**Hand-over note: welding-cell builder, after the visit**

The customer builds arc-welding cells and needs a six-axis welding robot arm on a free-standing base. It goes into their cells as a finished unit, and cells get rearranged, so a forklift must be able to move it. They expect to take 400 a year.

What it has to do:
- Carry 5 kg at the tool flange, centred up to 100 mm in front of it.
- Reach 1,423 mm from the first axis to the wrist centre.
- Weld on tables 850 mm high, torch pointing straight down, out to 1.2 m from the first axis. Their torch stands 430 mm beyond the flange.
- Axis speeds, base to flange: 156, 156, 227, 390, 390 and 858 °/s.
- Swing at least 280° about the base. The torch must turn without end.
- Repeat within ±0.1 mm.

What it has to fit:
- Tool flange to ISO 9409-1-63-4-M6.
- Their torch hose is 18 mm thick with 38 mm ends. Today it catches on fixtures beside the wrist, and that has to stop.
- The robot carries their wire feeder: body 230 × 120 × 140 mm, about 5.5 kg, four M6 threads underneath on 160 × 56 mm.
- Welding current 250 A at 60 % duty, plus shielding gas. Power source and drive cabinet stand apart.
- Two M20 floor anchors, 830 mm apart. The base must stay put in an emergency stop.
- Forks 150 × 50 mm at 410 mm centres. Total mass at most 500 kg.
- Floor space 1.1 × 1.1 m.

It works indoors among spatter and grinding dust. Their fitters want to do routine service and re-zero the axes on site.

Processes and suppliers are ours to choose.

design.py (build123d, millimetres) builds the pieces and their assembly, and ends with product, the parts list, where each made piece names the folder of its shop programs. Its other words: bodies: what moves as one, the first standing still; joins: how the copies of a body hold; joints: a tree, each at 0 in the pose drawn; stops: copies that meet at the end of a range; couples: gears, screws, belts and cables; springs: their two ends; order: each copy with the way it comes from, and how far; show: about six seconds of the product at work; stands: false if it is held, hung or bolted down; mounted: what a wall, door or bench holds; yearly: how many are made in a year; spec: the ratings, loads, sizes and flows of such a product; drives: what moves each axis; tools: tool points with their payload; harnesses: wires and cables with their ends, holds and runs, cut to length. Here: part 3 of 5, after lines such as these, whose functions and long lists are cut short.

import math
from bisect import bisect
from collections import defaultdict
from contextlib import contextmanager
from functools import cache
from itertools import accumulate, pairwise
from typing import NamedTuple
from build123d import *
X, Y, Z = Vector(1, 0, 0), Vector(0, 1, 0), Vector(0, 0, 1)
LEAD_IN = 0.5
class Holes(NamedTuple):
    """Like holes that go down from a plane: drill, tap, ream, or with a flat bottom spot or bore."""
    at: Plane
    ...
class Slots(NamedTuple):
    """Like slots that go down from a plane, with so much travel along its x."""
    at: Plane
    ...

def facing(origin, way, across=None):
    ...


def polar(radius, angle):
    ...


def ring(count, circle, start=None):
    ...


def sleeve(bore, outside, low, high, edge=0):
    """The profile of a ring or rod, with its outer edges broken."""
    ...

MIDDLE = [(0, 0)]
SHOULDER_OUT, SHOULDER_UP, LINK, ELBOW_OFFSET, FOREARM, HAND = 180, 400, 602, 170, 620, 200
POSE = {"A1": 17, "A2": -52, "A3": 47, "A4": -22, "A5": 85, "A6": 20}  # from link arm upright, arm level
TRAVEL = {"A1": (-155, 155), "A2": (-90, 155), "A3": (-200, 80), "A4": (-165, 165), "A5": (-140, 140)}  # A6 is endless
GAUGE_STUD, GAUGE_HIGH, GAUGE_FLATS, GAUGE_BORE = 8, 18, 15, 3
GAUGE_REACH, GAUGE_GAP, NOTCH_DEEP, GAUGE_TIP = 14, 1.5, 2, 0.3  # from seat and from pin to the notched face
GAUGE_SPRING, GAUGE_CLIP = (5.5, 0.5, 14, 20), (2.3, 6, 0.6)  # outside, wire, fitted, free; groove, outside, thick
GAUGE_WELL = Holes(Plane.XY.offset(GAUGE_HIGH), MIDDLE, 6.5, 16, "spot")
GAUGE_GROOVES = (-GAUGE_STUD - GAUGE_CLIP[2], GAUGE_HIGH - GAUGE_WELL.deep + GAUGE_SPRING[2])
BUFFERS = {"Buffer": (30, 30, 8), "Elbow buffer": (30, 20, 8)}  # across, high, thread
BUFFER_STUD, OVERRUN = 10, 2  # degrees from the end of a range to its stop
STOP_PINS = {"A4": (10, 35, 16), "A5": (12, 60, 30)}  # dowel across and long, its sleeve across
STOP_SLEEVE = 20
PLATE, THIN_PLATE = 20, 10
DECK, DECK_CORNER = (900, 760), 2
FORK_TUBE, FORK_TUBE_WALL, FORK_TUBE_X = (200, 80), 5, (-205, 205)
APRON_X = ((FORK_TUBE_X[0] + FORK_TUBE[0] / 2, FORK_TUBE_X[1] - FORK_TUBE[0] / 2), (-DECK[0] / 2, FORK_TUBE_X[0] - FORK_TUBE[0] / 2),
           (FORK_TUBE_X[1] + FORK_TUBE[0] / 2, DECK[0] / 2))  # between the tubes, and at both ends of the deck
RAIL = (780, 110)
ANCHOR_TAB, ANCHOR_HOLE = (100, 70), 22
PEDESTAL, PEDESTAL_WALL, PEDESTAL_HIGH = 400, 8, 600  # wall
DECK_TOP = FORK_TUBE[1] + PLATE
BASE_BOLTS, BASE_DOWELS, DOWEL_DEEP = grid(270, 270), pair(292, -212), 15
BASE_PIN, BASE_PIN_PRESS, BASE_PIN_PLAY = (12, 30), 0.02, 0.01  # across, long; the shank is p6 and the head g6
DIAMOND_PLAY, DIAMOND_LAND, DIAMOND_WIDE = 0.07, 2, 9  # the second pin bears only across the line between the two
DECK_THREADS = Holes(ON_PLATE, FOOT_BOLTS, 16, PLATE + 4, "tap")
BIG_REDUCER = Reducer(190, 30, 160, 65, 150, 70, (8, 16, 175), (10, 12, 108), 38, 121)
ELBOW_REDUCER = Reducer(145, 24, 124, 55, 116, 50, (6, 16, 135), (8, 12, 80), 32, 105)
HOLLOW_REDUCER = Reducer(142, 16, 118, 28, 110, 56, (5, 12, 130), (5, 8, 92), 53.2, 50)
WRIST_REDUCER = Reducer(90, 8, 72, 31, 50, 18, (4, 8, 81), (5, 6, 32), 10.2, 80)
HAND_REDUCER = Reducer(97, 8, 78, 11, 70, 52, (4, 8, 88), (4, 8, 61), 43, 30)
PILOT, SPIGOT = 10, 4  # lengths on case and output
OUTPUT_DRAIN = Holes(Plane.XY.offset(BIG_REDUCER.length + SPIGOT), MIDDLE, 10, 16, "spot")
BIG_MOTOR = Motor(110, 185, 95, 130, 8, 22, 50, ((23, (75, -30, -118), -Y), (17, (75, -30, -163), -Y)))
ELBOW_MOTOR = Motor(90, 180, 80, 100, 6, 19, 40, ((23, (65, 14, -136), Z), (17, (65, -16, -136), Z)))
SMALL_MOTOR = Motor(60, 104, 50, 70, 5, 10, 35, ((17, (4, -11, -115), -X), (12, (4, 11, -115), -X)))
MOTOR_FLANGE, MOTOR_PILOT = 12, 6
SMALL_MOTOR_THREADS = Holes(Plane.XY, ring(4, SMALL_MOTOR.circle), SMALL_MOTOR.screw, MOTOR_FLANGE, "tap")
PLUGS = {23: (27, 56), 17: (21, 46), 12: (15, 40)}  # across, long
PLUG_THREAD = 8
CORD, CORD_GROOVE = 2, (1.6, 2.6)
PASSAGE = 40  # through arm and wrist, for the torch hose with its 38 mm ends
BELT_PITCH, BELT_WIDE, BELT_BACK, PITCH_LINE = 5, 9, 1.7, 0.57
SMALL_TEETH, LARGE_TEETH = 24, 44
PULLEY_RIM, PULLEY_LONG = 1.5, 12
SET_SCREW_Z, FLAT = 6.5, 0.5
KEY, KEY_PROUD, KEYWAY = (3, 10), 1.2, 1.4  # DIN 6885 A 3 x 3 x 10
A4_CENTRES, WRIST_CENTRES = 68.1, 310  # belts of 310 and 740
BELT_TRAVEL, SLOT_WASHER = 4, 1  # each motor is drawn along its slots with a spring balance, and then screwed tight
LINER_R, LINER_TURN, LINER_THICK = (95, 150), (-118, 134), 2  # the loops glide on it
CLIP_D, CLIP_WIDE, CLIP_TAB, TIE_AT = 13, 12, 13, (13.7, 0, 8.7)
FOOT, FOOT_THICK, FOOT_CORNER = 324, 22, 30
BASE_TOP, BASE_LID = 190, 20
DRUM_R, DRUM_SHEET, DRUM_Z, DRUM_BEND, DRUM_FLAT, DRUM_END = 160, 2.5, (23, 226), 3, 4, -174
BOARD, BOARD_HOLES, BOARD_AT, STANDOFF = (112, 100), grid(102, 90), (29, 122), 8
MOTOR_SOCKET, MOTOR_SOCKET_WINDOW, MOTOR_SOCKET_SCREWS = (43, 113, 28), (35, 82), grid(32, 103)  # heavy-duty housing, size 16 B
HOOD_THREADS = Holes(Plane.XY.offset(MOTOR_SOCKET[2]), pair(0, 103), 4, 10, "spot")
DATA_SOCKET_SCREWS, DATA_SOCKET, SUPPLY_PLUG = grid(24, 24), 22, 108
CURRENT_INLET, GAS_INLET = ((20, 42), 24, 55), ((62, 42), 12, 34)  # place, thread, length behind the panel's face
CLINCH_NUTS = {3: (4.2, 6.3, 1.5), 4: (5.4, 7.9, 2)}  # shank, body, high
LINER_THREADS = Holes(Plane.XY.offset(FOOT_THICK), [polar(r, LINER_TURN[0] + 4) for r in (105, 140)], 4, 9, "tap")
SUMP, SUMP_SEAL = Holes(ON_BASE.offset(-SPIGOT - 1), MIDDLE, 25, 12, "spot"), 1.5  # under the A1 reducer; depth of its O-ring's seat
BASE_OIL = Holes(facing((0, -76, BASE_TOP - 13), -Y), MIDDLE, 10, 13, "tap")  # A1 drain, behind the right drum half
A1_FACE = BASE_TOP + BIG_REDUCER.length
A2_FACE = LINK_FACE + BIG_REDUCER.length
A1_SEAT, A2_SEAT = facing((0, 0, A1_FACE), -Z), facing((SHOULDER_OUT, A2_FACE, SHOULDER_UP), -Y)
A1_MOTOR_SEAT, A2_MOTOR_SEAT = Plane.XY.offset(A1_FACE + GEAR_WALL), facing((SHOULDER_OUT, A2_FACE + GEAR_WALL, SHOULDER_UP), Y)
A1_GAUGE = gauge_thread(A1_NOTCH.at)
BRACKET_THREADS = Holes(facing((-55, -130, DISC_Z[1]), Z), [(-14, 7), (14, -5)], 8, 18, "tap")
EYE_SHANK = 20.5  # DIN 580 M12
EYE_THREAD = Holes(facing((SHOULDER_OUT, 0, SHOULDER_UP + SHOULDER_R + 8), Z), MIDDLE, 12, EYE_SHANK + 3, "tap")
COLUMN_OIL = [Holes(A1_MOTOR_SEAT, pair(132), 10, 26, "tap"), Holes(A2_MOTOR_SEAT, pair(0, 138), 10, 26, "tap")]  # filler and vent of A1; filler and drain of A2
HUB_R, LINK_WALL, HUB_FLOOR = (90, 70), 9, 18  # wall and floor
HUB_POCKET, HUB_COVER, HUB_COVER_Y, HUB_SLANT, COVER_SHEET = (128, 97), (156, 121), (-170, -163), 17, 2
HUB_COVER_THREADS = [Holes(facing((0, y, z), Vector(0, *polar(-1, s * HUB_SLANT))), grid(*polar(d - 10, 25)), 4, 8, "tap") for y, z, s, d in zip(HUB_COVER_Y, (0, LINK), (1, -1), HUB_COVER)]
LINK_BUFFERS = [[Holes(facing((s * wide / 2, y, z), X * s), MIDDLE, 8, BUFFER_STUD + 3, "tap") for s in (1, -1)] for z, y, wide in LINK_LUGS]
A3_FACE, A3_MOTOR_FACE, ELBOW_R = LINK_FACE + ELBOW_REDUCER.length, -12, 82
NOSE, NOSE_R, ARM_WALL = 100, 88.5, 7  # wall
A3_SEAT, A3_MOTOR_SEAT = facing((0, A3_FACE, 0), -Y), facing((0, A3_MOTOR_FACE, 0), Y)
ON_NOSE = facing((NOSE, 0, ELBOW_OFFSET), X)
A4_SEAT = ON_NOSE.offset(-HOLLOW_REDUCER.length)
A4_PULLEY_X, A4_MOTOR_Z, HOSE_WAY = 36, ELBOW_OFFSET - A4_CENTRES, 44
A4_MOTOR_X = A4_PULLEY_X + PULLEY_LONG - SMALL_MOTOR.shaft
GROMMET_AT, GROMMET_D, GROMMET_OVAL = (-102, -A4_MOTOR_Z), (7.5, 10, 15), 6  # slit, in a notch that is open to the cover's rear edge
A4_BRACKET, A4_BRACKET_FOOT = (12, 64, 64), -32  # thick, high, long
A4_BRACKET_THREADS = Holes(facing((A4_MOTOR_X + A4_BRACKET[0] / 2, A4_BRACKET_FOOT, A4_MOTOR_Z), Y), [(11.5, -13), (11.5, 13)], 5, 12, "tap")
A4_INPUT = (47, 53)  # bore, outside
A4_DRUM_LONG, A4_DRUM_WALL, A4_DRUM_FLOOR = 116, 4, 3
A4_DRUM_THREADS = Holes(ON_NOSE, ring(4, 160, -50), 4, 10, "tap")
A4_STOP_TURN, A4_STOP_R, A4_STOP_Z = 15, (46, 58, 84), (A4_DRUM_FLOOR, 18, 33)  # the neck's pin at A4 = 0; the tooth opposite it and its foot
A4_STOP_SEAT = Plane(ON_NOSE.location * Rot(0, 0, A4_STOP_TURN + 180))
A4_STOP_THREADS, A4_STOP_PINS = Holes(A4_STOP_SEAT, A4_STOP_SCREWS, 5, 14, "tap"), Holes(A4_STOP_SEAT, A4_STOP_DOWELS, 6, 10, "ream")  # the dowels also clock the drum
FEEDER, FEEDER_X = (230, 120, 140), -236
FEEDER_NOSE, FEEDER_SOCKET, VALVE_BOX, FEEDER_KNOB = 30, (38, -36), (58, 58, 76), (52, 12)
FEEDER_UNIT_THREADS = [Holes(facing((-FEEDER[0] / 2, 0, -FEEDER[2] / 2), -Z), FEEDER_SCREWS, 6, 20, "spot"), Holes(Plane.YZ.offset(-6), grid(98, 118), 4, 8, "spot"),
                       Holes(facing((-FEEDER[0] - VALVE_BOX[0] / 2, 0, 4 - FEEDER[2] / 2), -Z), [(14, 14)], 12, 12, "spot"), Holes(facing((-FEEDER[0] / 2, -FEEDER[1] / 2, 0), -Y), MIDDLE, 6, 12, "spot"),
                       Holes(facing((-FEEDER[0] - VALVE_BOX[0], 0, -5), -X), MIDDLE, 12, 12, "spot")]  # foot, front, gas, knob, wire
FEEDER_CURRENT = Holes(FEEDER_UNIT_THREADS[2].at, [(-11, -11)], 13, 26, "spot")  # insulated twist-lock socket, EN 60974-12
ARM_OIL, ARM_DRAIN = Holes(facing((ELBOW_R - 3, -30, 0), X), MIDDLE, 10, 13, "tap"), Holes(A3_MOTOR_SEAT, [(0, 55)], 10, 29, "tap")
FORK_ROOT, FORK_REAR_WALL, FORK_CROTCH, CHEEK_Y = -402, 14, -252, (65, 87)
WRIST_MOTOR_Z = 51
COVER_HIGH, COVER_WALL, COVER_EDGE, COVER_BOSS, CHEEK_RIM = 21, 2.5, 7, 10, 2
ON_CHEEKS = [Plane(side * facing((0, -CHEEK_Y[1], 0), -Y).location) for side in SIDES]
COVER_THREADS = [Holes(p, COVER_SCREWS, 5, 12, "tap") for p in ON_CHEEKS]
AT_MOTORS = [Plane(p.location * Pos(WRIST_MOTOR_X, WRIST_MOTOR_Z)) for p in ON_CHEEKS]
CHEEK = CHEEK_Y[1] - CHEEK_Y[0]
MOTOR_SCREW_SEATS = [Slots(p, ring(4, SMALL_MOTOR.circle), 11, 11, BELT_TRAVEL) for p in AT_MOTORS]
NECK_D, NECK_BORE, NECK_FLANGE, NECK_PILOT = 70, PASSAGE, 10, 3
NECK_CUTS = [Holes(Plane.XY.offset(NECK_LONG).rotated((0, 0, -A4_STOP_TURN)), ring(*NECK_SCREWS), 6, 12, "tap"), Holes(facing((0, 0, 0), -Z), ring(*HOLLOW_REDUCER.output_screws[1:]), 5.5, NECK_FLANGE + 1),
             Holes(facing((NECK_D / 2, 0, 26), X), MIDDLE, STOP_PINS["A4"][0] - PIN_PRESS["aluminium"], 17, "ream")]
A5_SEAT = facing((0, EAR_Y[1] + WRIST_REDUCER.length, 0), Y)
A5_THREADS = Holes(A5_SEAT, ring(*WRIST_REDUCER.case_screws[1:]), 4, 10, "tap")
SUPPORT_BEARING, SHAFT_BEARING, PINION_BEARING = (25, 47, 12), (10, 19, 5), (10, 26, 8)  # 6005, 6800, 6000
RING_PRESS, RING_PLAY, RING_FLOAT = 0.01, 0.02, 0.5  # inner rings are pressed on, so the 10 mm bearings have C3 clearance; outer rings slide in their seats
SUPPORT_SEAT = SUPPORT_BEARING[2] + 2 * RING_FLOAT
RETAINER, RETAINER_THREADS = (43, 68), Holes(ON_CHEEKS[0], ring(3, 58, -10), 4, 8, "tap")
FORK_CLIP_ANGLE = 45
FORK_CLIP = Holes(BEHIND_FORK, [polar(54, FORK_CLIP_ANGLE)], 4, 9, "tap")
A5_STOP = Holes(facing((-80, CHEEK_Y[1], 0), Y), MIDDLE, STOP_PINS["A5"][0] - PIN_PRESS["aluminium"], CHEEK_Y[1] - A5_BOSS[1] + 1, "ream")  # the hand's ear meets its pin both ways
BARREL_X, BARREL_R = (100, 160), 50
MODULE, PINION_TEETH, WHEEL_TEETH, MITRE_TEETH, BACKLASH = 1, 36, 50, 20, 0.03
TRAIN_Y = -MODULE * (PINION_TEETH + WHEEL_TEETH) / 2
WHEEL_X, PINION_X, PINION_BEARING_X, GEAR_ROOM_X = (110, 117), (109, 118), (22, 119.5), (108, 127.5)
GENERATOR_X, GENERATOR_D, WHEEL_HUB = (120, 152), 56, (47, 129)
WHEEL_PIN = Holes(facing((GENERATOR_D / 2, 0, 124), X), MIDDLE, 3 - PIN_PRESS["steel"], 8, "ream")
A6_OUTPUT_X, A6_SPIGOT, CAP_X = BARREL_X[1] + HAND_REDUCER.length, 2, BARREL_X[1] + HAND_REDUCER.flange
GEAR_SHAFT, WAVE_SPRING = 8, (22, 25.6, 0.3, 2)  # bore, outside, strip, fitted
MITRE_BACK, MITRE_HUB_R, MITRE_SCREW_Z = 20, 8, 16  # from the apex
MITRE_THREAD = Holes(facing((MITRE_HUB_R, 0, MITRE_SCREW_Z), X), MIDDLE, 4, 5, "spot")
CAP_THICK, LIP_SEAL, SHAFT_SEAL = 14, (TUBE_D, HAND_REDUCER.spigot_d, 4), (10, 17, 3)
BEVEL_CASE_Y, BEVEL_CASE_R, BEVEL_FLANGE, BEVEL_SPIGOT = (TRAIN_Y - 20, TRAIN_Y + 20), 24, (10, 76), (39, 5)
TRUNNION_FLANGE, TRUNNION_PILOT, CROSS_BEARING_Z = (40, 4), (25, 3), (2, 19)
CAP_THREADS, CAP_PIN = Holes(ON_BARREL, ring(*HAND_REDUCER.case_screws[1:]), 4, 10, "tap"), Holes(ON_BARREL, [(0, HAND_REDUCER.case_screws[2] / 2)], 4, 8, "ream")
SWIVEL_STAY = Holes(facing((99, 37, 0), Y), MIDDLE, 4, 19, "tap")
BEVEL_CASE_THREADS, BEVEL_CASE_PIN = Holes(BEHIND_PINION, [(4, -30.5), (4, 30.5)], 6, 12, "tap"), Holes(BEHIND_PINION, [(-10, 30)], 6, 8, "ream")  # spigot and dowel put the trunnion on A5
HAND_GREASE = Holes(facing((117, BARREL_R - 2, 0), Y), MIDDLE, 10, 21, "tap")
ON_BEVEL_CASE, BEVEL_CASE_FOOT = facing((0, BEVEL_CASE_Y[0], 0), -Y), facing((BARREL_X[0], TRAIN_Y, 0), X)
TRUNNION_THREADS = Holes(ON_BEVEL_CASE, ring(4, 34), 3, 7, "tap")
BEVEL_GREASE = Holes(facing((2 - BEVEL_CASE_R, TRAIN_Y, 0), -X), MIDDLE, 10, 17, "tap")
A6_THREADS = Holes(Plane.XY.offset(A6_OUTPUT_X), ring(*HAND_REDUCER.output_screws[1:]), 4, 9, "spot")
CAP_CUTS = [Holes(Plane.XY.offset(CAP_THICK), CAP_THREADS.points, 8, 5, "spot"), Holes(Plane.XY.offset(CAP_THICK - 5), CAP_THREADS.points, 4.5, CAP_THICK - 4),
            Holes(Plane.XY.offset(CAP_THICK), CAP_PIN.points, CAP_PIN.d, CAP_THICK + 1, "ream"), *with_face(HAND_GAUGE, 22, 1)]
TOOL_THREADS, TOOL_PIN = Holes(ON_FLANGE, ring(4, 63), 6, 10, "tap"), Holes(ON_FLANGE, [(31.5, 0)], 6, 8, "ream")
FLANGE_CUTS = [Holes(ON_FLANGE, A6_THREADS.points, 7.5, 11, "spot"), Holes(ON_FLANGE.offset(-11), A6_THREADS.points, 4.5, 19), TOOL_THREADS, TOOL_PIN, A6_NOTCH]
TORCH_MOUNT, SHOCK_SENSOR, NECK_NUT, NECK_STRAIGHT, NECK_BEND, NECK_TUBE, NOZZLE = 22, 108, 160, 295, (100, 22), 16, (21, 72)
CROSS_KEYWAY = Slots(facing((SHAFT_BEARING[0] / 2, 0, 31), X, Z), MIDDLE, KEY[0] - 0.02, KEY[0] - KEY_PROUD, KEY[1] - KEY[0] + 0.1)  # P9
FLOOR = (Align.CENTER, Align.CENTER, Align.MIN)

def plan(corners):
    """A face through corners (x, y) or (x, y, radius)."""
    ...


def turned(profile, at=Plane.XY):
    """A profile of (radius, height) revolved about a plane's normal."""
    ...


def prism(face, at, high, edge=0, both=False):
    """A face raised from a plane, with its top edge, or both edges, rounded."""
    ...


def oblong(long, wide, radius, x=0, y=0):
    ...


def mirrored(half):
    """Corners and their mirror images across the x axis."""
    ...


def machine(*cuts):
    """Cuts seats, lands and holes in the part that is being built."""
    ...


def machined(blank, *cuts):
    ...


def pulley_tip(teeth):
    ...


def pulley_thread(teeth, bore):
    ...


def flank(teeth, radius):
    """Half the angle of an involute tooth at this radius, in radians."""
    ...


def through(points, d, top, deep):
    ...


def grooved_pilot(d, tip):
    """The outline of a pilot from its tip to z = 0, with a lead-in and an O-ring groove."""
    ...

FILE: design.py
def make_a6_wave_generator():
    (rear, front), (hub, end), bore = GENERATOR_X, WHEEL_HUB, HAND_REDUCER.bore
    return machined(turned([(hub / 2, rear), (GENERATOR_D / 2, rear), (GENERATOR_D / 2, front), (bore / 2, front), (bore / 2, end), (hub / 2, end)]), WHEEL_PIN)


def make_key():
    with BuildPart() as key:
        with BuildSketch():
            SlotOverall(*KEY[::-1])
        extrude(amount=KEY[0])
    return key.part


def key_place(d, z):
    return facing((d / 2 + KEY_PROUD - KEY[0], 0, z), X, Z).location


def shaft_key(motor, grow=0):
    """A key of 6 h9, or grown its keyway of 6 D10: the sliding fit of DIN 6885."""
    return Pos(0, -3 - grow / 10, 14 - 14 * grow) * Solid.make_box(motor.shaft_d / 2 + 2.5 + grow, 6 + grow / 5, motor.shaft - 17 + 17 * grow)


def make_input_gear(unit, motor, wall):
    """The reducer's sun gear, keyed on the motor's shaft; about the motor's face."""
    end, r = wall + unit.length - 22, unit.bore / 2 - 0.1
    with BuildPart() as gear:
        add(turned([(motor.shaft_d / 2 + 0.01, 12), (r, 12), (r, end - 1), (r - 1, end), (6, end), (6, motor.shaft + 12), (3.3, motor.shaft + 12), (3.3, motor.shaft), (motor.shaft_d / 2 + 0.01, motor.shaft)]))
        add(shaft_key(motor, 0.2), mode=Mode.SUBTRACT)
    return gear.part


def make_wave_generator(unit, bore, outside, tail):
    with BuildPart() as generator:
        add(turned(sleeve(bore, outside - 0.02, -tail, unit.length - 12.1, LEAD_IN)))
        add(key_place(outside, PULLEY_LONG / 2 - tail) * make_key())
    return generator.part


def make_motor(motor, seal=None):
    frame, long, small = motor.frame, motor.length, motor is SMALL_MOTOR
    corners, bore = ring(4, motor.circle), motor.shaft_d / 2 + 0.05
    with BuildPart() as case:
        with BuildSketch():
            RectangleRounded(frame, frame, 0.09 * frame + 2 * small)
        extrude(amount=-MOTOR_FLANGE)
        for start, end, inset in ((MOTOR_FLANGE, 0.14 * long, 0), (0.14 * long, 0.6 * long, 2), (0.6 * long, 0.78 * long, 0)):  # end shield, stator, brake
            with BuildSketch(Plane.XY.offset(-start)):
                Rectangle(frame - inset, frame - inset)
                with PolarLocations(motor.circle / 2 + 10, 4, 45):
                    SlotCenterToCenter(20, 2 * motor.screw + 3, mode=Mode.SUBTRACT)
                for shift in (-0.2, -0.1, 0, 0.1, 0.2) if inset else ():  # cooling grooves
                    with PolarLocations(0, 4), Locations((frame / 2, shift * frame)):
                        Rectangle(5, frame / 30, mode=Mode.SUBTRACT)
            extrude(amount=start - end)
        add(prism(oblong(frame - 4, frame - 4, 0.44 * frame), facing((0, 0, -0.78 * long), -Z), 0.22 * long, 3))  # resolver cap
        add(turned([(0, 0), *(sleeve(0, motor.pilot_d - 0.02, 0, 3)[1:] if small else [*grooved_pilot(motor.pilot_d, MOTOR_PILOT)[::-1], (0, MOTOR_PILOT)])]))
        if not small:
            add(turned(sleeve(0, 26, -long - 8, 2 - long, 1)))  # cap over the shaft's end
        for size, mouth, way in motor.sockets:
            at = facing(mouth, way)
            add(turned(sleeve(0, size, -20, 0), at))
            if small:
                add(prism(oblong(size + 3, 22, 3, 0, -2), at.offset(-24), 14, 2, both=True))
            else:
                add(prism(oblong(size / 2 + 25, size + 2, 3, size / 4 - 11.5), at.offset(-42), 26, 2, both=True))
        add(turned([(0, 10), (bore, 10), (bore, -15.9), (frame / 4 + 0.3, -15.9), (frame / 4 + 0.3, -0.6 * long - 0.1), (bore, -0.6 * long - 0.1), (bore, 8 - long), (0, 8 - long)]), mode=Mode.SUBTRACT)
        machine(through(corners, motor.screw + (not small), 0, MOTOR_FLANGE))
        if seal:
            machine(through(MIDDLE, seal[1], MOTOR_PILOT, seal[2]))
    return case.part


def make_rotor(motor):
    with BuildPart() as rotor:
        add(turned(sleeve(0, motor.shaft_d - 0.02, 10 - motor.length, motor.shaft, LEAD_IN)))
        add(turned(sleeve(0, motor.frame / 2, -0.6 * motor.length, -16)))
        if motor is SMALL_MOTOR:
            add(key_place(motor.shaft_d, motor.shaft - PULLEY_LONG / 2) * make_key())
        else:
            add(shaft_key(motor))
            machine(through(MIDDLE, 6, motor.shaft, 16))
    return rotor.part


def make_motor_plug(size):
    r, long = PLUGS[size][0] / 2, PLUGS[size][1]
    return machined(turned([(0, 0), (size / 2, 0), (size / 2, -PLUG_THREAD), (r, -PLUG_THREAD), (r, 12), (r - 2, 13), (r - 2, long - 16), (r - 1, long - 15), (r - 1, long - 6), (r - 4, long), (0, long)]))


def make_belt(teeth, centres):
    """A belt from a small pulley at the origin to one of so many teeth along x; its teeth are left off."""
    def loop(grow):
        a, b = pulley_tip(SMALL_TEETH) + grow, pulley_tip(teeth) + grow
        lean = 90 + math.degrees(math.asin((b - a) / centres))
        p, q = Vector(polar(a, lean)), Vector(polar(b, lean)) + X * centres
        return Face(Wire([Edge.make_line(p, q), Edge.make_three_point_arc(q, (centres + b, 0), (q.X, -q.Y)), Edge.make_line((q.X, -q.Y), (p.X, -p.Y)), Edge.make_three_point_arc((p.X, -p.Y), (-a, 0), p)]))

    with BuildPart() as belt:
        extrude(loop(BELT_BACK), BELT_WIDE, dir=Z)
        extrude(loop(0), BELT_WIDE, dir=Z, mode=Mode.SUBTRACT)
    return belt.part


def make_mitre_gear():
    """A straight mitre gear with its apex at the origin and its back toward +z."""
    pitch, virtual = MODULE * MITRE_TEETH / 2, MITRE_TEETH * math.sqrt(2)
    cone, tip = pitch * math.sqrt(2), MODULE / math.sqrt(2)
    side = [polar((cone + h) / (cone - h), 180 / MITRE_TEETH + 0.3 - math.degrees(flank(virtual, cone + h)) * math.sqrt(2)) for h in (MODULE * k for k in (-1.25, -0.8, -0.4, 0, 0.5, 1.1))]
    outline = [*side, *((x, -y) for x, y in side[::-1])]
    gap = Solid.make_loft([Wire.make_polygon([(x * z, y * z, z) for x, y in outline]) for z in (0.5 * pitch, 1.2 * pitch)], True)
    bore = GEAR_SHAFT / 2
    with BuildPart() as gear:
        add(turned([(bore, 0.8 * pitch), (0.6 * pitch, 0.8 * pitch), (0.7 * (pitch + tip), 0.7 * (pitch - tip)), (pitch + tip, pitch - tip), (MITRE_HUB_R, 1.2 * pitch), (MITRE_HUB_R, MITRE_BACK), (bore, MITRE_BACK)]))
        with PolarLocations(0, MITRE_TEETH):
            add(gap, mode=Mode.SUBTRACT)
        machine(MITRE_THREAD)
    return gear.part


def make_bearing_ring(size, outer):
    bore, outside, wide = size
    race = bore + 0.32 * (outside - bore)
    return machined(turned(sleeve(race + 0.1, outside, 0, wide, 0.3) if outer else sleeve(bore, race, 0, wide)))


# ---- Welding equipment
def make_wire_feeder():
    """About the middle of its front face."""
    long, wide, high = FEEDER
    with BuildPart() as feeder:
        with Locations((-long / 2, 0)):
            Box(long, wide, high)
        fillet(feeder.edges(), 4)
        add(prism(oblong(*VALVE_BOX[1:], 5, 0, (VALVE_BOX[2] - high) / 2 + 4), Plane.YZ.offset(-long - VALVE_BOX[0]), VALVE_BOX[0] + 5, 3, both=True))  # gas valve and wire inlet
        add(prism(oblong(wide - 8, high - 8, 3), Plane.YZ.offset(-6), 6), mode=Mode.SUBTRACT)
        with BuildSketch(Plane.XZ.offset(wide / 2)):  # seam of the door
            with Locations((-long / 2, 2)):
                RectangleRounded(long - 14, high - 18, 5)
                RectangleRounded(long - 16, high - 20, 4, mode=Mode.SUBTRACT)
        extrude(amount=-1, mode=Mode.SUBTRACT)
        machine(*FEEDER_UNIT_THREADS, FEEDER_CURRENT)
    return feeder.part


def make_feeder_front():
    _, wide, high = FEEDER
    with BuildPart() as front:
        add(prism(oblong(wide - 8, high - 8, 3), Plane.XY.offset(-6), 4))
        for y, tall in ((52, 16), (-11, 76)):  # sunk panels
            add(prism(oblong(wide - 36, tall, 3, 0, y), Plane.XY.offset(-3), 1), mode=Mode.SUBTRACT)
        add(turned([(0, -3), (24, -3), (24, 8, 2), (19, 8), (19, FEEDER_NOSE - 6), (13, FEEDER_NOSE), (0, FEEDER_NOSE)]))  # central torch connector
        with Locations((0, 36, -2), (0, -58, -2)):
            Box(wide - 36, 10, 5, align=FLOOR)
        with Locations((*FEEDER_SOCKET, -3), (-FEEDER_SOCKET[0], FEEDER_SOCKET[1], -3)):
            Cylinder(6, 13, align=FLOOR)
        machine(through(FEEDER_UNIT_THREADS[1].points, 4.5, -2, 4))
    return front.part


def make_feeder_knob():
    r, high = FEEDER_KNOB[0] / 2, FEEDER_KNOB[1]
    return screw(6, 9, [(r, 0), (r - 2, high, 4), (9, high), (8, high + 2), (0, high + 2)])


def make_coupling():
    return screw(12, 9, [(11, 0), (11, 26, 3), (0, 26)])


def make_current_plug():
    return screw(FEEDER_CURRENT.d, FEEDER_CURRENT.deep - 2, [(15, 0), (15, 30, 4), (10, 45), (0, 45)])


def make_current_socket():
    """Flange, thread and sleeve are of plastic; the brass core inside has a socket in front and a clamp for the leads' ferrule behind."""
    _, d, long = CURRENT_INLET
    return machined(turned([(0, 4 - long), (8, 4 - long), (8, -long), (11, -long), (11, -16), (d / 2, -15), (d / 2, 0), (19, 0), (18, 22, 3), (FEEDER_CURRENT.d / 2, 22), (FEEDER_CURRENT.d / 2, -4), (0, -4)]))


def make_gas_union():
    _, d, long = GAS_INLET
    return machined(turned([(2, -long), (3.5, -long), (3.5, -16), (d / 2, -15), (d / 2, 0), (10, 0), (10, 8), (7, 8), (7, 24), (2, 24)]))


def make_torch_swivel():
    stay = SWIVEL_STAY.at.origin.X
    blank = turned([(0, 110), (12, 110), (12, stay - 1), (13.5, stay - 3), (18.5, stay - 3), (19, stay - 2), (19, 150), (12.05, 150), (12.05, 130), (0, 130)])
    return machined(blank, Slots(facing((19, 0, stay - 3), X, Z), MIDDLE, SWIVEL_STAY.d + 0.2, 5, 6))


def make_torch_mount():
    pilot, top = PASSAGE / 2 - 0.02, TORCH_MOUNT
    blank = turned([(0, 130.1 - HAND), (12, 130.1 - HAND), (12, 150.1 - HAND), (19, 150.1 - HAND), (19, -6), (pilot, -5), (pilot, 0), (43, 0), (43, top, 3), (20, top), (20, top - 14), (0, top - 14)])
    return machined(blank, through(TOOL_THREADS.points, 11, top, top - 12), through(TOOL_THREADS.points, 6.6, 12, 12), through(TOOL_PIN.points, 6.05, 9, 9))


def make_shock_sensor():
    low, top = TORCH_MOUNT, SHOCK_SENSOR
    return machined(turned([(0, low - 12), (20, low - 12), (20, low), (37, low), (37, 40, 2), (30, 40), (30, 62), (39, 62, 2), (39, 86, 14), (24, top - 8), (12, top - 8), (12, top + 12), (0, top + 12)]))


def make_sensor_boot():
    return machined(turned([(30, 40), (40, 40, 3), (40, 49, 2), (36, 51), (40, 53, 2), (40, 62, 3), (30, 62)]))


def make_neck_insulator():
    return machined(turned(sleeve(24.1, 48, SHOCK_SENSOR - 8, SHOCK_SENSOR, 1)))


def torch_tip():
    """Where the nozzle screws on."""
    radius, angle = NECK_BEND
    return Pos(radius, 0, NECK_STRAIGHT) * Rot(0, angle, 0) * Pos(-radius, 0, 34)


def make_torch_neck():
    low, (radius, angle) = SHOCK_SENSOR, NECK_BEND
    with BuildPart() as neck:
        add(turned([(0, low + 14), (12, low + 14), (12, low), (18, low), (18, NECK_NUT - 16, 3), (11, NECK_NUT), (NECK_TUBE / 2, NECK_NUT), (NECK_TUBE / 2, NECK_STRAIGHT), (0, NECK_STRAIGHT)]))
        with BuildSketch(Plane.XY.offset(NECK_STRAIGHT)):
            Circle(NECK_TUBE / 2)
        revolve(axis=Axis((radius, 0, NECK_STRAIGHT), Y), revolution_arc=angle)
        add(torch_tip() * turned([(0, -34), (NECK_TUBE / 2, -34), (NECK_TUBE / 2, 0), (7, 0), (7, 12), (4, 12), (4, NOZZLE[1] - 8), (2, NOZZLE[1] - 2), (0, NOZZLE[1] - 2)]))
    return neck.part


def make_gas_nozzle():
    r, long = NOZZLE[0] / 2, NOZZLE[1]
    return machined(turned([(7, 0), (r, 0), (r, long - 20), (8, long), (7, long)]))


# ---- Standard parts
CAP_HEADS = {3: (5.5, 2.5), 4: (7, 3), 5: (8.5, 4), 6: (10, 5), 8: (13, 6), 10: (16, 8)}  # across, key
BUTTON_HEADS = {4: (7.6, 2.5), 5: (9.5, 3), 6: (10.5, 4)}


def screw(d, long, head, key=0):
    top = head[-1][1]
    with BuildPart() as bolt:
        add(turned([(0, -long), (0.4 * d, -long), (d / 2, 0.1 * d - long), (d / 2, 0), *head]))
        if key:
            with BuildSketch(Plane.XY.offset(top)):
                RegularPolygon(key / 2, 6, major_radius=False)
            extrude(amount=-0.55 * (top or d), mode=Mode.SUBTRACT)
    return bolt.part


def make_cap_screw(d, long):
    across, key = CAP_HEADS[d]
    return screw(d, long, [(across / 2, 0), (across / 2, 0.9 * d), (across / 2 - 0.1 * d, d), (0, d)], key)


def make_button_screw(d, long):
    across, key = BUTTON_HEADS[d]
    return screw(d, long, [(across / 2, 0), (across / 2, 0.08 * d), (0.39 * across, 0.42 * d, 0.6 * d), (0.23 * across, 0.55 * d), (0, 0.55 * d)], key)


def make_set_screw(d, long):
    return screw(d, long, [(0, 0)], d / 2)


def make_hex_bolt(d, long):
    with BuildPart() as bolt:
        with BuildSketch():
            RegularPolygon(0.75 * d, 6, major_radius=False)
        extrude(amount=0.625 * d)
        add(screw(d, long, [(0, 0)]))
    return bolt.part


def make_thin_nut(d, across):
    with BuildPart() as nut:
        with BuildSketch():
            RegularPolygon(across / 2, 6, major_radius=False)
            Circle(d / 2, mode=Mode.SUBTRACT)
        extrude(amount=6)
    return nut.part


def make_gauge_clip():
    groove, outside, thick = GAUGE_CLIP
    with BuildPart() as clip:
        add(turned(sleeve(groove, outside, 0, thick)))
        Box(outside, 0.9 * groove, 2 * thick, align=(Align.MIN, Align.CENTER, Align.CENTER), mode=Mode.SUBTRACT)
    return clip.part


def make_wave_spring():
    bore, outside, strip, fitted = WAVE_SPRING
    rise = (fitted + 0.06 - strip) / 2
    rims = [Edge.make_spline([Vector(*polar(d / 2, a), rise * (1 + math.cos(math.radians(3 * a))) - 0.03) for a in range(0, 360, 15)], periodic=True) for d in (bore, outside)]
    return machined(Solid.extrude(Face.make_surface_from_curves(*rims), Z * strip))


def make_stop_sleeve(axis):
    bore, _, outside = STOP_PINS[axis]
    return machined(turned(sleeve(bore - 0.4, outside, 0, STOP_SLEEVE, 1)))


def make_slot_washer():
    return machined(turned(sleeve(5.3, 10, 0, SLOT_WASHER)))


def make_washer():
    return machined(turned(sleeve(17, 30, 0, 3)))


def make_bracket_washer():
    return machined(turned(sleeve(8.4, 16, 0, 1.6)))


def make_clinch_nut(d):
    shank, across, high = CLINCH_NUTS[d]
    return machined(turned([(d / 2, -0.9), (shank / 2, -0.9), (shank / 2, 0), (across / 2, 0), (across / 2, high), (d / 2, high)]))


def make_earth_lock_washer():
    return machined(turned(sleeve(5.3, 10, 0, 0.6)))


def make_dowel(d, long):
    return machined(turned(sleeve(0, d, 0, long, d / 10)))


def make_base_dowel(play=BASE_PIN_PLAY):
    d, long = BASE_PIN
    shank, head = (d + BASE_PIN_PRESS) / 2, (d - play) / 2
    return machined(turned([(0, 0), (shank - 1, 0), (shank, 1), (shank, DOWEL_DEEP - 1), (head, DOWEL_DEEP - 1), (head, long - 4), (head - 1, long), (0, long)]))


def make_base_diamond_pin():
    d, long = BASE_PIN
    with BuildPart() as pin:
        add(make_base_dowel(DIAMOND_PLAY))
        with BuildSketch(Plane.XY.offset(DOWEL_DEEP - 1)):
            Circle(d)
            add(plan(mirrored([(d / 2, DIAMOND_LAND / 2), (0, DIAMOND_WIDE / 2), (-d / 2, DIAMOND_LAND / 2)])), mode=Mode.SUBTRACT)
        extrude(amount=long, mode=Mode.SUBTRACT)
    return pin.part


def make_standoff():
    return machined(turned(sleeve(3, 4.2, 0, STANDOFF)))


def make_oil_plug():
    return screw(10, 10, [(7, 0), (7, 3), (0, 3)], 5)


def make_o_ring(seat):
    """As it lies in its groove, in a seat of this diameter."""
    with BuildPart() as cord:
        Torus(seat / 2 - CORD_GROOVE[0] + CORD / 2, CORD / 2)
    return cord.part


def make_lip_seal(size):
    lip, rim, wide = size[0] / 2 - 0.2, size[1] / 2, size[2]
    return machined(turned([(lip, 0.5), (lip + 1.4, 0.5), (lip + 1.6, wide - 1.2), (rim - 1.2, wide - 1.2), (rim - 1.2, 0), (rim, 0), (rim, wide), (lip + 0.7, wide), (lip, 1.5)]))


def make_buffer(across, high, thread):
    return screw(thread, BUFFER_STUD, [(across / 2, 0), (across / 2, high, 4), (0, high)])


def make_lifting_eye():
    with BuildPart() as eye:
        add(screw(12, EYE_SHANK, [(15, 0), (15, 4), (9, 10), (0, 10)]))
        with Locations(Plane.XZ.shift_origin((0, 0, 26))):
            Torus(21, 6)
    return eye.part


def make_drum_brush():
    inner, outer, top = DRUM_R, DRUM_R + DRUM_SHEET, DRUM_Z[1]
    with BuildPart() as brush:
        with BuildSketch(Plane.XZ.rotated((0, 0, -140))):
            add(plan([(inner, top - 8), (inner, top), (outer, top), (outer, top - 8), (outer + 2, top - 8), (outer + 2, top + 4, 2), (inner - 2, top + 4, 2), (inner - 2, top - 8)]))
        revolve(axis=Axis.Z, revolution_arc=280)
    return brush.part


def make_cable_clip():
    """A P-clip about its screw hole; the cable runs along y."""
    r = CLIP_D / 2 + 1.5
    with BuildPart() as clip:
        extrude(oblong(CLIP_TAB + 4, CLIP_WIDE, 3, CLIP_TAB / 2 - 2), 1.5)
        Hole(2.25)
        with Locations((CLIP_TAB, 0, r)):
            Cylinder(r, CLIP_WIDE, rotation=(90, 0, 0))
            Cylinder(CLIP_D / 2, CLIP_WIDE, rotation=(90, 0, 0), mode=Mode.SUBTRACT)
    return clip.part


def make_tie_mount():
    """An angle about its screw hole, with a window for the tie in its upright leg; the cable runs along y."""
    with BuildPart() as mount:
        extrude(oblong(10, CLIP_WIDE, 1, 1.5), 1.5)
        add(prism(plan([(4.5, 0), (6.5, 0), (6.5, 11), (4.5, 11)]), Plane.XZ.offset(-CLIP_WIDE / 2), CLIP_WIDE))
        Hole(2.25)
        with Locations((5.5, 0, 4.5)):
            Box(4, 6, 4, mode=Mode.SUBTRACT)
    return mount.part


def make_grommet():
    bore, neck, rim = GROMMET_D
    with BuildPart() as grommet:
        for low, d in ((-COVER_SHEET, neck + 2), (0, neck), (COVER_SHEET, rim)):
            with BuildSketch(Plane.XY.offset(low)):
                SlotCenterToCenter(GROMMET_OVAL, d, 90)
                SlotCenterToCenter(GROMMET_OVAL, bore, 90, mode=Mode.SUBTRACT)
                Rectangle(rim, 0.4, align=(Align.MAX, Align.CENTER), mode=Mode.SUBTRACT)
            extrude(amount=COVER_SHEET)
    return grommet.part


def make_motor_socket():
    wide, long, high = MOTOR_SOCKET
    with BuildPart() as socket:
        extrude(oblong(wide, long, 4), 4)
        extrude(oblong(wide, long - 20, 4), high)
        extrude(oblong(12, long, 4), high)
        extrude(oblong(MOTOR_SOCKET_WINDOW[0] - 1, MOTOR_SOCKET_WINDOW[1] - 1, 2), -6)
        add(prism(oblong(*MOTOR_SOCKET_WINDOW, 2), Plane.XY.offset(high - 12), 12), mode=Mode.SUBTRACT)
        machine(through(MOTOR_SOCKET_SCREWS, 4.5, 4, 4), HOOD_THREADS)
    return socket.part


def make_supply_plug():
    wide, long, high = MOTOR_SOCKET
    with BuildPart() as plug:
        add(prism(oblong(*MOTOR_SOCKET_WINDOW, 2), Plane.XY.offset(high - 12), 12))
        add(prism(oblong(wide, long - 20, 8), Plane.XY.offset(high), 56, 6))
        add(turned([(0, high), (17, high), (17, high + 66), (15, high + 66), (15, SUPPLY_PLUG, 3), (0, SUPPLY_PLUG)]))
        add(prism(oblong(12, long, 4), Plane.XY.offset(high), 5))
        machine(through(HOOD_THREADS.points, 4.5, high + 5, 5))
    return plug.part


def make_data_socket():
    with BuildPart() as socket:
        extrude(oblong(32, 32, 3), 3)
        add(turned([(0, -6), (9.8, -6), (9.8, 0), (11.5, 0), (11.5, DATA_SOCKET), (0, DATA_SOCKET)]))
        machine(through(DATA_SOCKET_SCREWS, 3.4, 3, 3))
    return socket.part


# ---- Where the links stand
BASE = Pos(0, 0, DECK_TOP + PEDESTAL_HIGH) * Rot(0, 0, -90)
COLUMN = BASE * Rot(0, 0, POSE["A1"])
LINK_ARM = COLUMN * Pos(SHOULDER_OUT, 0, SHOULDER_UP) * Rot(0, POSE["A2"], 0)
ARM = LINK_ARM * Pos(0, 0, LINK) * Rot(0, POSE["A3"], 0)
FORK = ARM * Pos(FOREARM, 0, ELBOW_OFFSET) * Rot(POSE["A4"], 0, 0)
SWING = FORK * Rot(0, POSE["A5"], 0)
BARREL = SWING * Plane.YZ.location
FLANGE = BARREL * Rot(0, 0, POSE["A6"])
TORCH = FLANGE * Pos(0, 0, HAND)
FRAMES = {"base": BASE, "column": COLUMN, "link arm": LINK_ARM, "arm": ARM, "fork": FORK, "hand": SWING, "flange": FLANGE}
OVER = Rot(180, 0, 0)

PLACES, BODIES, JOINS, STEPS, JOINTS, COUPLES, STOPS, SPRINGS, STANDARD = defaultdict(list), defaultdict(list), [], [[]], [], [], [], [], {}


def spot(frame, *point):
    return list((frame * Pos(*point or (0, 0, 0))).position)


def heading(frame, way=Z):
    return list((frame * Pos(way)).position - frame.position)


def up(place, high):
    return place * Pos(0, 0, high)


def copy_of(piece, link, place):
    PLACES[piece].append(place)
    BODIES[link].append(f"{piece}-{len(PLACES[piece])}")
    return BODIES[link][-1]


def step(names, frame, way, travel, aside=None):
    STEPS[-1].append({"put": names, **({"path": [heading(frame, way * travel), heading(frame, aside)]} if aside else {"from": heading(frame, way), "travel": travel})})
    return names


def fit(piece, link, *places, way=Z, travel=60, aside=None):
    """Copies that go on in one step, from a side of their own."""
    return step([copy_of(piece, link, place) for place in places], places[0], way, travel, aside)


def fit_unit(parts, place, way=Z, travel=60):
    return step([copy_of(piece, link, place) for piece, link in parts], place, way, travel)


@contextmanager
def group(name, frame, *moves):
    """Pieces that are put together aside; moves: from their place outward."""
    STEPS.append([])
    yield
    steps = STEPS.pop()
    STEPS[-1] += [{"group": name, "steps": steps}, {"put": ["@" + name], "path": [heading(frame, move) for move in moves]}]


def join(how, first, *others):
    JOINS.extend([first, other, how] for other in others)


def screws(link, threads, long, grip, kind="Cap screw", frame=None, sunk=0, aside=None):
    """Screws into these threads, through so much grip. All but the earth screws are set with threadlocker."""
    name = f"{kind} M{threads.d}x{long}"
    STANDARD[name] = {"Cap screw": "ISO4762", "Button screw": "ISO7380", "Set screw": "ISO4026", "Hex bolt": "ISO4017"}[kind] + f" M{threads.d}x{long}"
    places = [(FRAMES[link] if frame is None else frame) * place for place in threads.places(-grip)]
    if kind == "Hex bolt":
        fit("Washer", link, *places, travel=10, aside=aside)
        places = [up(place, 3) for place in places]
    return fit(name, link, *places, travel=long + 2 + sunk, aside=aside)


def slot_screws(link, threads, grip, frame):
    """Screws and washers that hold a motor in its slots."""
    fit("Slot washer", link, *(frame * place for place in threads.places(-grip)), travel=15)
    screws(link, threads, 20, grip + SLOT_WASHER, frame=frame)


def dowels(seat, link, holes, long, sunk, frame=None):
    """Dowels that are pressed so far into these holes of a copy."""
    name = f"Dowel {holes.d:.0f}x{long}"
    STANDARD[name] = f"ISO2338 {holes.d:.0f}x{long}"
    pins = fit(name, link, *((FRAMES[link] if frame is None else frame) * place for place in holes.places(sunk)), travel=sunk + 10)
    join("press", seat, *pins)
    return pins


def hinge(name, on, moves, frame, way=Z):
    JOINTS.append({"name": name, "type": "hinge", "on": on, "moves": moves, "at": spot(frame), "axis": heading(frame, way)})
    if name in TRAVEL:
        # the bare robot's range; the cell's software limits (with this feeder A3 not below -70, and A2 + A3 not below -95) keep feeder and torch off column, link arm and pedestal
        JOINTS[-1]["range"] = [end - POSE[name] for end in TRAVEL[name]]


def couple(follows, drive, *between, **words):
    COUPLES.append({"follows": follows, "drive": drive, "between": list(between), **words})


def output_threads(unit):
    thread, count, circle = unit.output_screws
    return Holes(Plane.XY.offset(unit.length), ring(count, circle), thread, 2 * thread + 2, "tap")


def fit_reducer(axis, kind, unit, seat, housing, driven, turn, long):
    """Screws a reducer to its housing; turn: how far its output stands turned. Gives the output's place and name."""
    place, (thread, count, circle) = FRAMES[housing] * seat.location, unit.case_screws
    with group(f"{axis} reducer", place, Z * 90):
        names = step([copy_of(f"{kind} reducer", housing, place), copy_of(f"{kind} reducer output", driven, place * Rot(0, 0, turn))], place, Z, 60)
        if unit is HOLLOW_REDUCER:
            names.append(copy_of("A4 wave generator", "A4 input", place))
            fit_pulley("A4 input", up(place, A4_PULLEY_X + PULLEY_LONG + 1 - seat.origin.X) * OVER, large=True)
        fit(f"O-ring {unit.pilot_d}", housing, up(place, -PILOT / 2), way=-Z)
    screws(housing, Holes(seat, ring(count, circle), thread, 0), long, unit.flange)
    return place * Rot(0, 0, turn), names[1]


def fit_main_motor(axis, kind, motor, seat, housing, output, ratio):
    place, rotor = FRAMES[housing] * seat.location * OVER, f"{axis} rotor"
    with group(f"{axis} motor", place, -Z * 250):
        step([copy_of(f"{kind} motor", housing, place), copy_of(f"{kind} motor rotor", rotor, place), copy_of(f"{kind} motor seal", housing, up(place, MOTOR_PILOT) * OVER)], place, Z, 60)
        fit(f"O-ring {motor.pilot_d}", housing, up(place, MOTOR_PILOT / 2))
        gear, = fit(f"{kind} input gear", rotor, place)
        screws(rotor, Holes(Plane.XY.offset(motor.shaft), MIDDLE, 6, 0), 25, 12, frame=place)
    screws(housing, Holes(seat, ring(4, motor.circle), motor.screw, 0), 25, MOTOR_FLANGE, sunk=200)
    hinge(rotor, housing, rotor, up(place, -10))
    couple(rotor, axis, gear, output, ratio=ratio, unit=True)
    return place


def fit_pulley(link, place, way=Z, large=False):
    """The key drives it, and a set screw on the key keeps it there."""
    teeth, bore, long = (LARGE_TEETH, A4_INPUT[1], 4) if large else (SMALL_TEETH, SMALL_MOTOR.shaft_d, 8)
    name, = fit("Large pulley" if large else "Small pulley", link, place, way=way, travel=16)
    screws(link, pulley_thread(teeth, bore), long, bore / 2 + KEY_PROUD + long - pulley_tip(teeth), "Set screw", place)
    return name


def fit_mitre_gear(link, place, shaft):
    join("glue", shaft, *fit("Mitre gear", link, place, way=-Z))  # with retaining compound
    screws(link, MITRE_THREAD, 4, GEAR_SHAFT / 2 - FLAT + 4 - MITRE_HUB_R, "Set screw", place)


def fit_belt(piece, link, place):
    # endless, laid over the pulleys while the motor is loose
    STEPS[-1].append({"put": [copy_of(piece, link, place)], "in_place": "wound"})
    return STEPS[-1][-1]["put"][0]


def fit_bearing(number, place, shaft, link, housing, way=Z):
    """The inner ring is pressed on a shaft of one body; the outer ring slides into its seat in another."""
    inner, _ = fit_unit([(f"Bearing {number} inner", link), (f"Bearing {number} outer", housing)], place, way, 50)
    join("press", inner, shaft)


def screw_in(piece, link, *threads, frame=None):
    for holes in threads:
        fit(piece, link, *((FRAMES[link] if frame is None else frame) * place for place in holes.places()), travel=20)


def fit_gauge(axis, link, threads, notched, frame=None):
    """A zeroing cartridge. Its spring holds the pin clear of the notched copy until a dial gauge pushes it in."""
    place, slide = (FRAMES[link] if frame is None else frame) * threads.at.location, f"{axis} gauge"
    floor, top = up(place, GAUGE_HIGH - GAUGE_WELL.deep), up(place, GAUGE_GROOVES[1])
    with group(f"{axis} cartridge", place, Z * 14):
        case, = fit("Gauge cartridge", link, place)
        with group(f"{axis} feeler", place, Z * 35):
            pin, = fit("Gauge pin", slide, place)
            fit("Gauge clip", slide, top, way=-X, travel=8)
            spring, = fit("Gauge spring", link, floor, way=-Z, travel=30)
        clip, = fit("Gauge clip", slide, up(place, GAUGE_GROOVES[0]), way=-X, travel=8)
    stroke = GAUGE_GAP + NOTCH_DEEP - GAUGE_TIP
    JOINTS.append({"name": slide, "type": "slide", "on": link, "moves": slide, "at": spot(place), "axis": heading(place, -Z), "range": [0, stroke], "after": {axis: -POSE[axis]}})
    STOPS.extend([{"joint": slide, "at": 0, "between": [clip, case]}, {"joint": slide, "at": stroke, "between": [pin, notched]}])
    SPRINGS.append({"copy": spring, "from": [link, spot(floor)], "to": [slide, spot(top)]})


# ---- Pallet and pedestal, MAG welded
WORLD = Location()
with group("pallet", WORLD, Z * 100):
    deck, = fit("Pallet deck", "base", Pos(0, 0, FORK_TUBE[1]))
    join("weld", deck, *fit("Fork tube", "base", *(Pos(x, DECK[1] / 2, FORK_TUBE[1] / 2) * Rot(90, 0, 0) for x in FORK_TUBE_X), way=-Y))
    for apron, span in zip(("Long apron", "Short apron", "Short apron"), APRON_X):
        join("weld", deck, *fit(apron, "base", *(Pos(sum(span) / 2, y, FORK_TUBE[1] / 2) * Rot(90, 0, 0) for y in (THIN_PLATE - DECK[1] / 2, DECK[1] / 2)), way=-Y, travel=90))
    join("weld", deck, *fit("Side rail", "base", facing((-DECK[0] / 2, 0, RAIL[1] / 2), -X).location))
    for k, side in enumerate((-1, 1)):
        join("weld", f"Long apron-{k + 1}", *fit("Anchor tab", "base", Pos(sum(APRON_X[0]) / 2, side * (DECK[1] + ANCHOR_TAB[1]) / 2, 0), way=Y * side))
with group("pedestal", WORLD, Z * 100):
    fit("Pedestal foot", "base", Pos(0, 0, DECK_TOP))
    fit("Pedestal tube", "base", Pos(0, 0, DECK_TOP + PLATE))
    fit("Pedestal top", "base", up(BASE, -PLATE))
    join("weld", "Pedestal tube-1", "Pedestal foot-1", "Pedestal top-1")
screws("base", DECK_THREADS, 40, PLATE, "Hex bolt", PLACES["Pallet deck"][0])
for pin, (x, y) in zip(("Base dowel", "Base diamond pin"), BASE_DOWELS):
    join("press", "Pedestal top-1", *fit(pin, "base", BASE * facing((x, y, -DOWEL_DEEP), Z, Vector(-y, x)).location))

# ---- A1
hinge("A1", "base", "column", up(BASE, A1_FACE - 20))

with group("base and column", BASE, Z * 100):
    fit("Rotating column", "column", COLUMN)
    a1_place, a1_output = fit_reducer("A1", "Main", BIG_REDUCER, A1_SEAT, "column", "base", POSE["A1"], 45)
    with group("base frame", BASE, -Z * 60):
        fit("Base frame", "base", BASE)
        fit("O-ring 70", "base", up(BASE, BASE_TOP - SUMP_SEAL / 2))
        screw_in("Oil plug", "base", BASE_OIL)
        fit("Glide liner", "base", up(BASE, FOOT_THICK), travel=220)
        screws("base", LINER_THREADS, 10, LINER_THICK, "Button screw")
    screws("base", output_threads(BIG_REDUCER), 35, BASE_LID, frame=a1_place)
screw_in("Oil plug", "column", *COLUMN_OIL)
A1_MOTOR = fit_main_motor("A1", "Main", BIG_MOTOR, facing(A1_MOTOR_SEAT.origin, Z, Y), "column", a1_output, BIG_REDUCER.ratio)
fit("Lifting eye", "column", COLUMN * EYE_THREAD.at.location * Rot(0, 0, 45))  # a three-leg tackle takes it and the column's two transport pads; with A2 at -30 and A3 at 70 the weight hangs between them
bracket = COLUMN * BRACKET_THREADS.at.location
fit("Conduit bracket", "column", bracket, way=-Y)
screws("column", BRACKET_THREADS, 25, THIN_PLATE, sunk=200)

# ---- A2
hinge("A2", "column", "link arm", LINK_ARM * Pos(0, A2_FACE - 20, 0), Y)
a2_place, a2_output = fit_reducer("A2", "Main", BIG_REDUCER, A2_SEAT, "column", "link arm", -POSE["A2"], 45)
screw_in("Oil plug", "link arm", OUTPUT_DRAIN, frame=a2_place)
A2_MOTOR = fit_main_motor("A2", "Main", BIG_MOTOR, facing(A2_MOTOR_SEAT.origin, Y, -Z), "column", a2_output, -BIG_REDUCER.ratio)
with group("link arm", LINK_ARM, -Y * 100):
    fit("Link arm", "link arm", LINK_ARM)
    for buffer, lug in zip(BUFFERS, LINK_BUFFERS):
        screw_in(buffer, "link arm", *lug)
screws("link arm", output_threads(BIG_REDUCER), 35, HUB_FLOOR, frame=a2_place)

# ---- A3
hinge("A3", "link arm", "arm", ARM * Pos(0, A3_FACE - 20, 0), Y)
with group("arm", ARM, Y * 100):
    fit("Arm housing", "arm", ARM)
    a3_place, a3_output = fit_reducer("A3", "Elbow", ELBOW_REDUCER, A3_SEAT, "arm", "link arm", POSE["A3"], 35)
    screw_in("Oil plug", "arm", ARM_OIL, ARM_DRAIN)
screws("link arm", output_threads(ELBOW_REDUCER), 30, HUB_FLOOR, frame=a3_place)
A3_MOTOR = fit_main_motor("A3", "Elbow", ELBOW_MOTOR, A3_MOTOR_SEAT, "arm", a3_output, ELBOW_REDUCER.ratio)
for cover, threads in zip(("Shoulder cover", "Elbow cover"), HUB_COVER_THREADS):
    fit(cover, "link arm", LINK_ARM * threads.at.location)
    screws("link arm", threads, 8, COVER_SHEET, "Button screw")

# ---- A4
A4_MOTOR = ARM * facing((A4_MOTOR_X, 0, A4_MOTOR_Z), X, -Y).location
hinge("A4", "arm", "fork", ARM * A4_SEAT.location)
hinge("A4 input", "arm", "A4 input", ARM * A4_SEAT.location)
hinge("A4 rotor", "arm", "A4 rotor", up(A4_MOTOR, -10))
a4_place, a4_output = fit_reducer("A4", "A4", HOLLOW_REDUCER, A4_SEAT, "arm", "fork", POSE["A4"] + A4_STOP_TURN, 25)
with group("A4 motor", ARM, Y * 160):
    fit_unit([("Wrist motor", "arm"), ("Wrist motor rotor", "A4 rotor")], A4_MOTOR)
    fit("A4 motor bracket", "arm", ARM * Pos(A4_MOTOR_X, 0, A4_MOTOR_Z), way=X)
    screws("arm", SMALL_MOTOR_THREADS, 20, A4_BRACKET[0], frame=A4_MOTOR)
    driver = fit_pulley("A4 rotor", up(A4_MOTOR, A4_PULLEY_X - A4_MOTOR_X))
slot_screws("arm", A4_BRACKET_THREADS, 10, ARM)
couple("A4 input", "A4", "A4 wave generator-1", a4_output, ratio=-HOLLOW_REDUCER.ratio, unit=True)
couple("A4 rotor", "A4 input", driver, "Large pulley-1", belt=fit_belt("A4 belt", "arm", up(A4_MOTOR, A4_PULLEY_X - A4_MOTOR_X + 2) * Rot(0, 0, -90)))
join("glue", "Arm housing-1", *fit("Hose sleeve", "arm", ARM * ON_NOSE.offset(-NOSE).location, way=-Z, travel=180))
fit("Hose guide", "fork", up(a4_place, HOLLOW_REDUCER.length + SPIGOT), travel=100)
neck, a4_stop = up(a4_place, HOLLOW_REDUCER.length), ARM * A4_STOP_SEAT.location
with group("neck", neck, Z * 60):
    fit("Neck", "fork", neck)
    pin, = dowels("Neck-1", "fork", NECK_CUTS[2], STOP_PINS["A4"][1], STOP_PINS["A4"][1] - STOP_SLEEVE - 1, neck)
    join("press", pin, *fit("A4 stop sleeve", "fork", neck * NECK_CUTS[2].places(-1)[0]))
screws("fork", output_threads(HOLLOW_REDUCER), 20, NECK_FLANGE, frame=a4_place)
dowels("Arm housing-1", "arm", A4_STOP_PINS, 24, A4_STOP_PINS.deep)
fit("A4 drum", "arm", ARM * ON_NOSE.location, travel=140)
ARM_TIE = ARM * A4_DRUM_THREADS.places(-A4_DRUM_FLOOR)[0] * Rot(0, 0, 130)
fit("Tie mount", "arm", ARM_TIE, travel=130)
screws("arm", A4_DRUM_THREADS._replace(points=A4_DRUM_THREADS.points[:1]), 12, A4_DRUM_FLOOR + 1.5)
screws("arm", A4_DRUM_THREADS._replace(points=A4_DRUM_THREADS.points[1:]), 10, A4_DRUM_FLOOR)
fit("A4 stop", "arm", a4_stop, travel=130)
screws("arm", A4_STOP_THREADS, 45, A4_STOP_Z[2])

# ---- Fork and wrist motors
A6_MOTOR, A5_MOTOR = (FORK * at.offset(-CHEEK).location for at in AT_MOTORS)
WRIST_TIE = FORK * FORK_CLIP.places()[0] * Rot(0, 0, FORK_CLIP_ANGLE)
with group("fork", FORK, X * 100):
    fit("Fork", "fork", FORK)
    fit("Tie mount", "fork", WRIST_TIE)
    screws("fork", FORK_CLIP, 8, 1.5, "Button screw")
    pin, = dowels("Fork-1", "fork", A5_STOP, STOP_PINS["A5"][1], STOP_PINS["A5"][1])
    join("press", pin, *fit("A5 stop sleeve", "fork", FORK * A5_STOP.places(STOP_PINS["A5"][1] - 1)[0], way=-Z, travel=25))
screws("fork", NECK_CUTS[0], 20, FORK_REAR_WALL - NECK_PILOT, frame=neck)
for axis, place in (("A5", A5_MOTOR), ("A6", A6_MOTOR)):
    fit_unit([("Wrist motor", "fork"), ("Wrist motor rotor", f"{axis} rotor")], place, -Z, 200)
    slot_screws("fork", SMALL_MOTOR_THREADS, CHEEK - MOTOR_SCREW_SEATS[0].deep, place)
    hinge(f"{axis} rotor", "fork", f"{axis} rotor", up(place, -10))

# ---- A5
a5_case = FORK * A5_SEAT.location * OVER
a5_place = a5_case * Rot(0, 0, -POSE["A5"])
hinge("A5", "fork", "hand", FORK, Y)
hinge("A5 input", "fork", "A5 input", FORK * A5_SEAT.location)
step([copy_of("A5 reducer", "fork", a5_case), copy_of("A5 reducer output", "hand", a5_place), copy_of("A5 wave generator", "A5 input", a5_case)], FORK, Y, 70)
screws("fork", A5_THREADS, 16, WRIST_REDUCER.flange)
couple("A5 input", "A5", "A5 wave generator-1", "A5 reducer output-1", ratio=-WRIST_REDUCER.ratio, unit=True)

# ---- Hand and A6
TRAIN, CROSS, HAND_CAP = BARREL * Pos(TRAIN_Y, 0, 0) * Rot(0, 0, 180 / MITRE_TEETH), SWING * ON_BEVEL_CASE.location, up(BARREL, CAP_X)
GENERATOR = BARREL * Rot(0, 0, 180 * (1 - PINION_TEETH / MITRE_TEETH) / WHEEL_TEETH)
hinge("A6", "hand", "flange", up(BARREL, BARREL_X[1]))
hinge("A6 generator", "hand", "A6 generator", up(BARREL, GENERATOR_X[1] - 10))
hinge("A6 pinion", "hand", "A6 pinion", up(TRAIN, PINION_BEARING_X[0]))
hinge("A6 input", "hand", "A6 input", CROSS)
with group("hand", SWING, -Y * 6, X * 150):
    fit("Swing housing", "hand", SWING)
    join("glue", "Swing housing-1", *fit("Hand tube", "hand", BARREL, travel=90))
    dowels("Swing housing-1", "hand", CAP_PIN, 24, CAP_PIN.deep)
    dowels("Swing housing-1", "hand", BEVEL_CASE_PIN, 16, BEVEL_CASE_PIN.deep)
    with group("A6 reducer", BARREL, Z * 90):
        step([copy_of("A6 reducer", "hand", BARREL), copy_of("A6 reducer output", "flange", FLANGE), copy_of("A6 wave generator", "A6 generator", GENERATOR)], BARREL, Z, 60)
        join("glue", "A6 wave generator-1", *fit("A6 wheel", "A6 generator", GENERATOR, way=-Z))
        dowels("A6 wheel-1", "A6 generator", WHEEL_PIN, 6, 6.2, GENERATOR)
        fit(f"O-ring {HAND_REDUCER.pilot_d}", "hand", up(BARREL, BARREL_X[1] - PILOT / 2), way=-Z)
    fit("Bearing cap", "hand", HAND_CAP)
    screws("hand", CAP_THREADS, 25, HAND_REDUCER.flange + CAP_THICK - CAP_CUTS[0].deep)
    with group("tool flange", FLANGE, Z * 40):
        join("press", *fit("Tool flange", "flange", FLANGE), *fit("Lip seal", "flange", up(FLANGE, A6_OUTPUT_X + A6_SPIGOT + 0.5), way=-Z))
    screws("flange", A6_THREADS, 25, HAND - A6_OUTPUT_X - FLANGE_CUTS[0].deep)
    screw_in("Oil plug", "hand", HAND_GREASE)
screws("hand", output_threads(WRIST_REDUCER), 20, 12, frame=a5_place)
with group("bevel case", SWING, -X * 28, Z * 120):
    fit("Bevel case", "hand", SWING)
    screw_in("Oil plug", "hand", BEVEL_GREASE)
    fit("Wave spring", "hand", up(TRAIN, PINION_BEARING_X[0] - WAVE_SPRING[3]), travel=100)
    with group("pinion", TRAIN, Z * 110):
        fit("A6 pinion", "A6 pinion", TRAIN)
        for number, x, way in zip((6000, 6800), PINION_BEARING_X, (-Z, Z)):
            fit_bearing(number, up(TRAIN, x), "A6 pinion-1", "A6 pinion", "hand", way)
        fit_mitre_gear("A6 pinion", TRAIN, "A6 pinion-1")
screws("hand", BEVEL_CASE_THREADS, 20, BEVEL_FLANGE[0])
with group("trunnion", CROSS, Z * 60):
    join("press", *fit("Trunnion", "hand", CROSS), *fit("Shaft seal", "hand", up(CROSS, CROSS_BEARING_Z[1] - SHAFT_SEAL[2] - 1)))
    with group("cross shaft", CROSS, -Z * 60):
        fit("Cross shaft", "A6 input", CROSS)
        fit_bearing(6800, up(CROSS, CROSS_BEARING_Z[0]), "Cross shaft-1", "A6 input", "hand")
        fit_mitre_gear("A6 input", up(CROSS, BEVEL_CASE_Y[0] - TRAIN_Y), "Cross shaft-1")
    fit_bearing("6800-2RS", up(CROSS, CROSS_BEARING_Z[1]), "Cross shaft-1", "A6 input", "hand")  # outside the grease room, so sealed and greased for life
    join("press", "Cross shaft-1", *fit("Key", "A6 input", CROSS * key_place(SHAFT_BEARING[0], CROSS_KEYWAY.at.origin.Z), travel=10))
screws("hand", TRUNNION_THREADS, 10, TRUNNION_FLANGE[1])
fit_bearing(6005, FORK * ON_CHEEKS[0].offset(RING_FLOAT - SUPPORT_SEAT).location, "Trunnion-1", "hand", "fork")
fit("Bearing retainer", "fork", FORK * RETAINER_THREADS.at.location)
screws("fork", RETAINER_THREADS, 8, COVER_SHEET, "Button screw")
couple("A6 generator", "A6", "A6 wave generator-1", "A6 reducer output-1", ratio=-HAND_REDUCER.ratio, unit=True)
couple("A6 pinion", "A6 generator", "A6 pinion-1", "A6 wheel-1", ratio=-WHEEL_TEETH / PINION_TEETH)
couple("A6 input", "A6 pinion", "Mitre gear-2", "Mitre gear-1", ratio=-1)
for axis, motor, place in (("A5", A5_MOTOR, FORK * ON_CHEEKS[1].location), ("A6", A6_MOTOR, up(CROSS, CHEEK_Y[1] + BEVEL_CASE_Y[0]))):
    wheel, driver = fit_pulley(f"{axis} input", up(place, 1)), fit_pulley(f"{axis} rotor", up(motor, CHEEK + PULLEY_LONG + 2) * OVER, -Z)
    slope = math.degrees(math.asin(WRIST_MOTOR_Z / WRIST_CENTRES))
    couple(f"{axis} rotor", f"{axis} input", driver, wheel, belt=fit_belt("Wrist belt", "fork", up(motor, CHEEK + 3) * Rot(0, 0, -slope)))
for threads in COVER_THREADS:
    fit("Belt cover", "fork", FORK * threads.at.location)
    screws("fork", threads, 30, COVER_HIGH, "Button screw")
fit_gauge("A1", "column", A1_GAUGE, "Base frame-1")
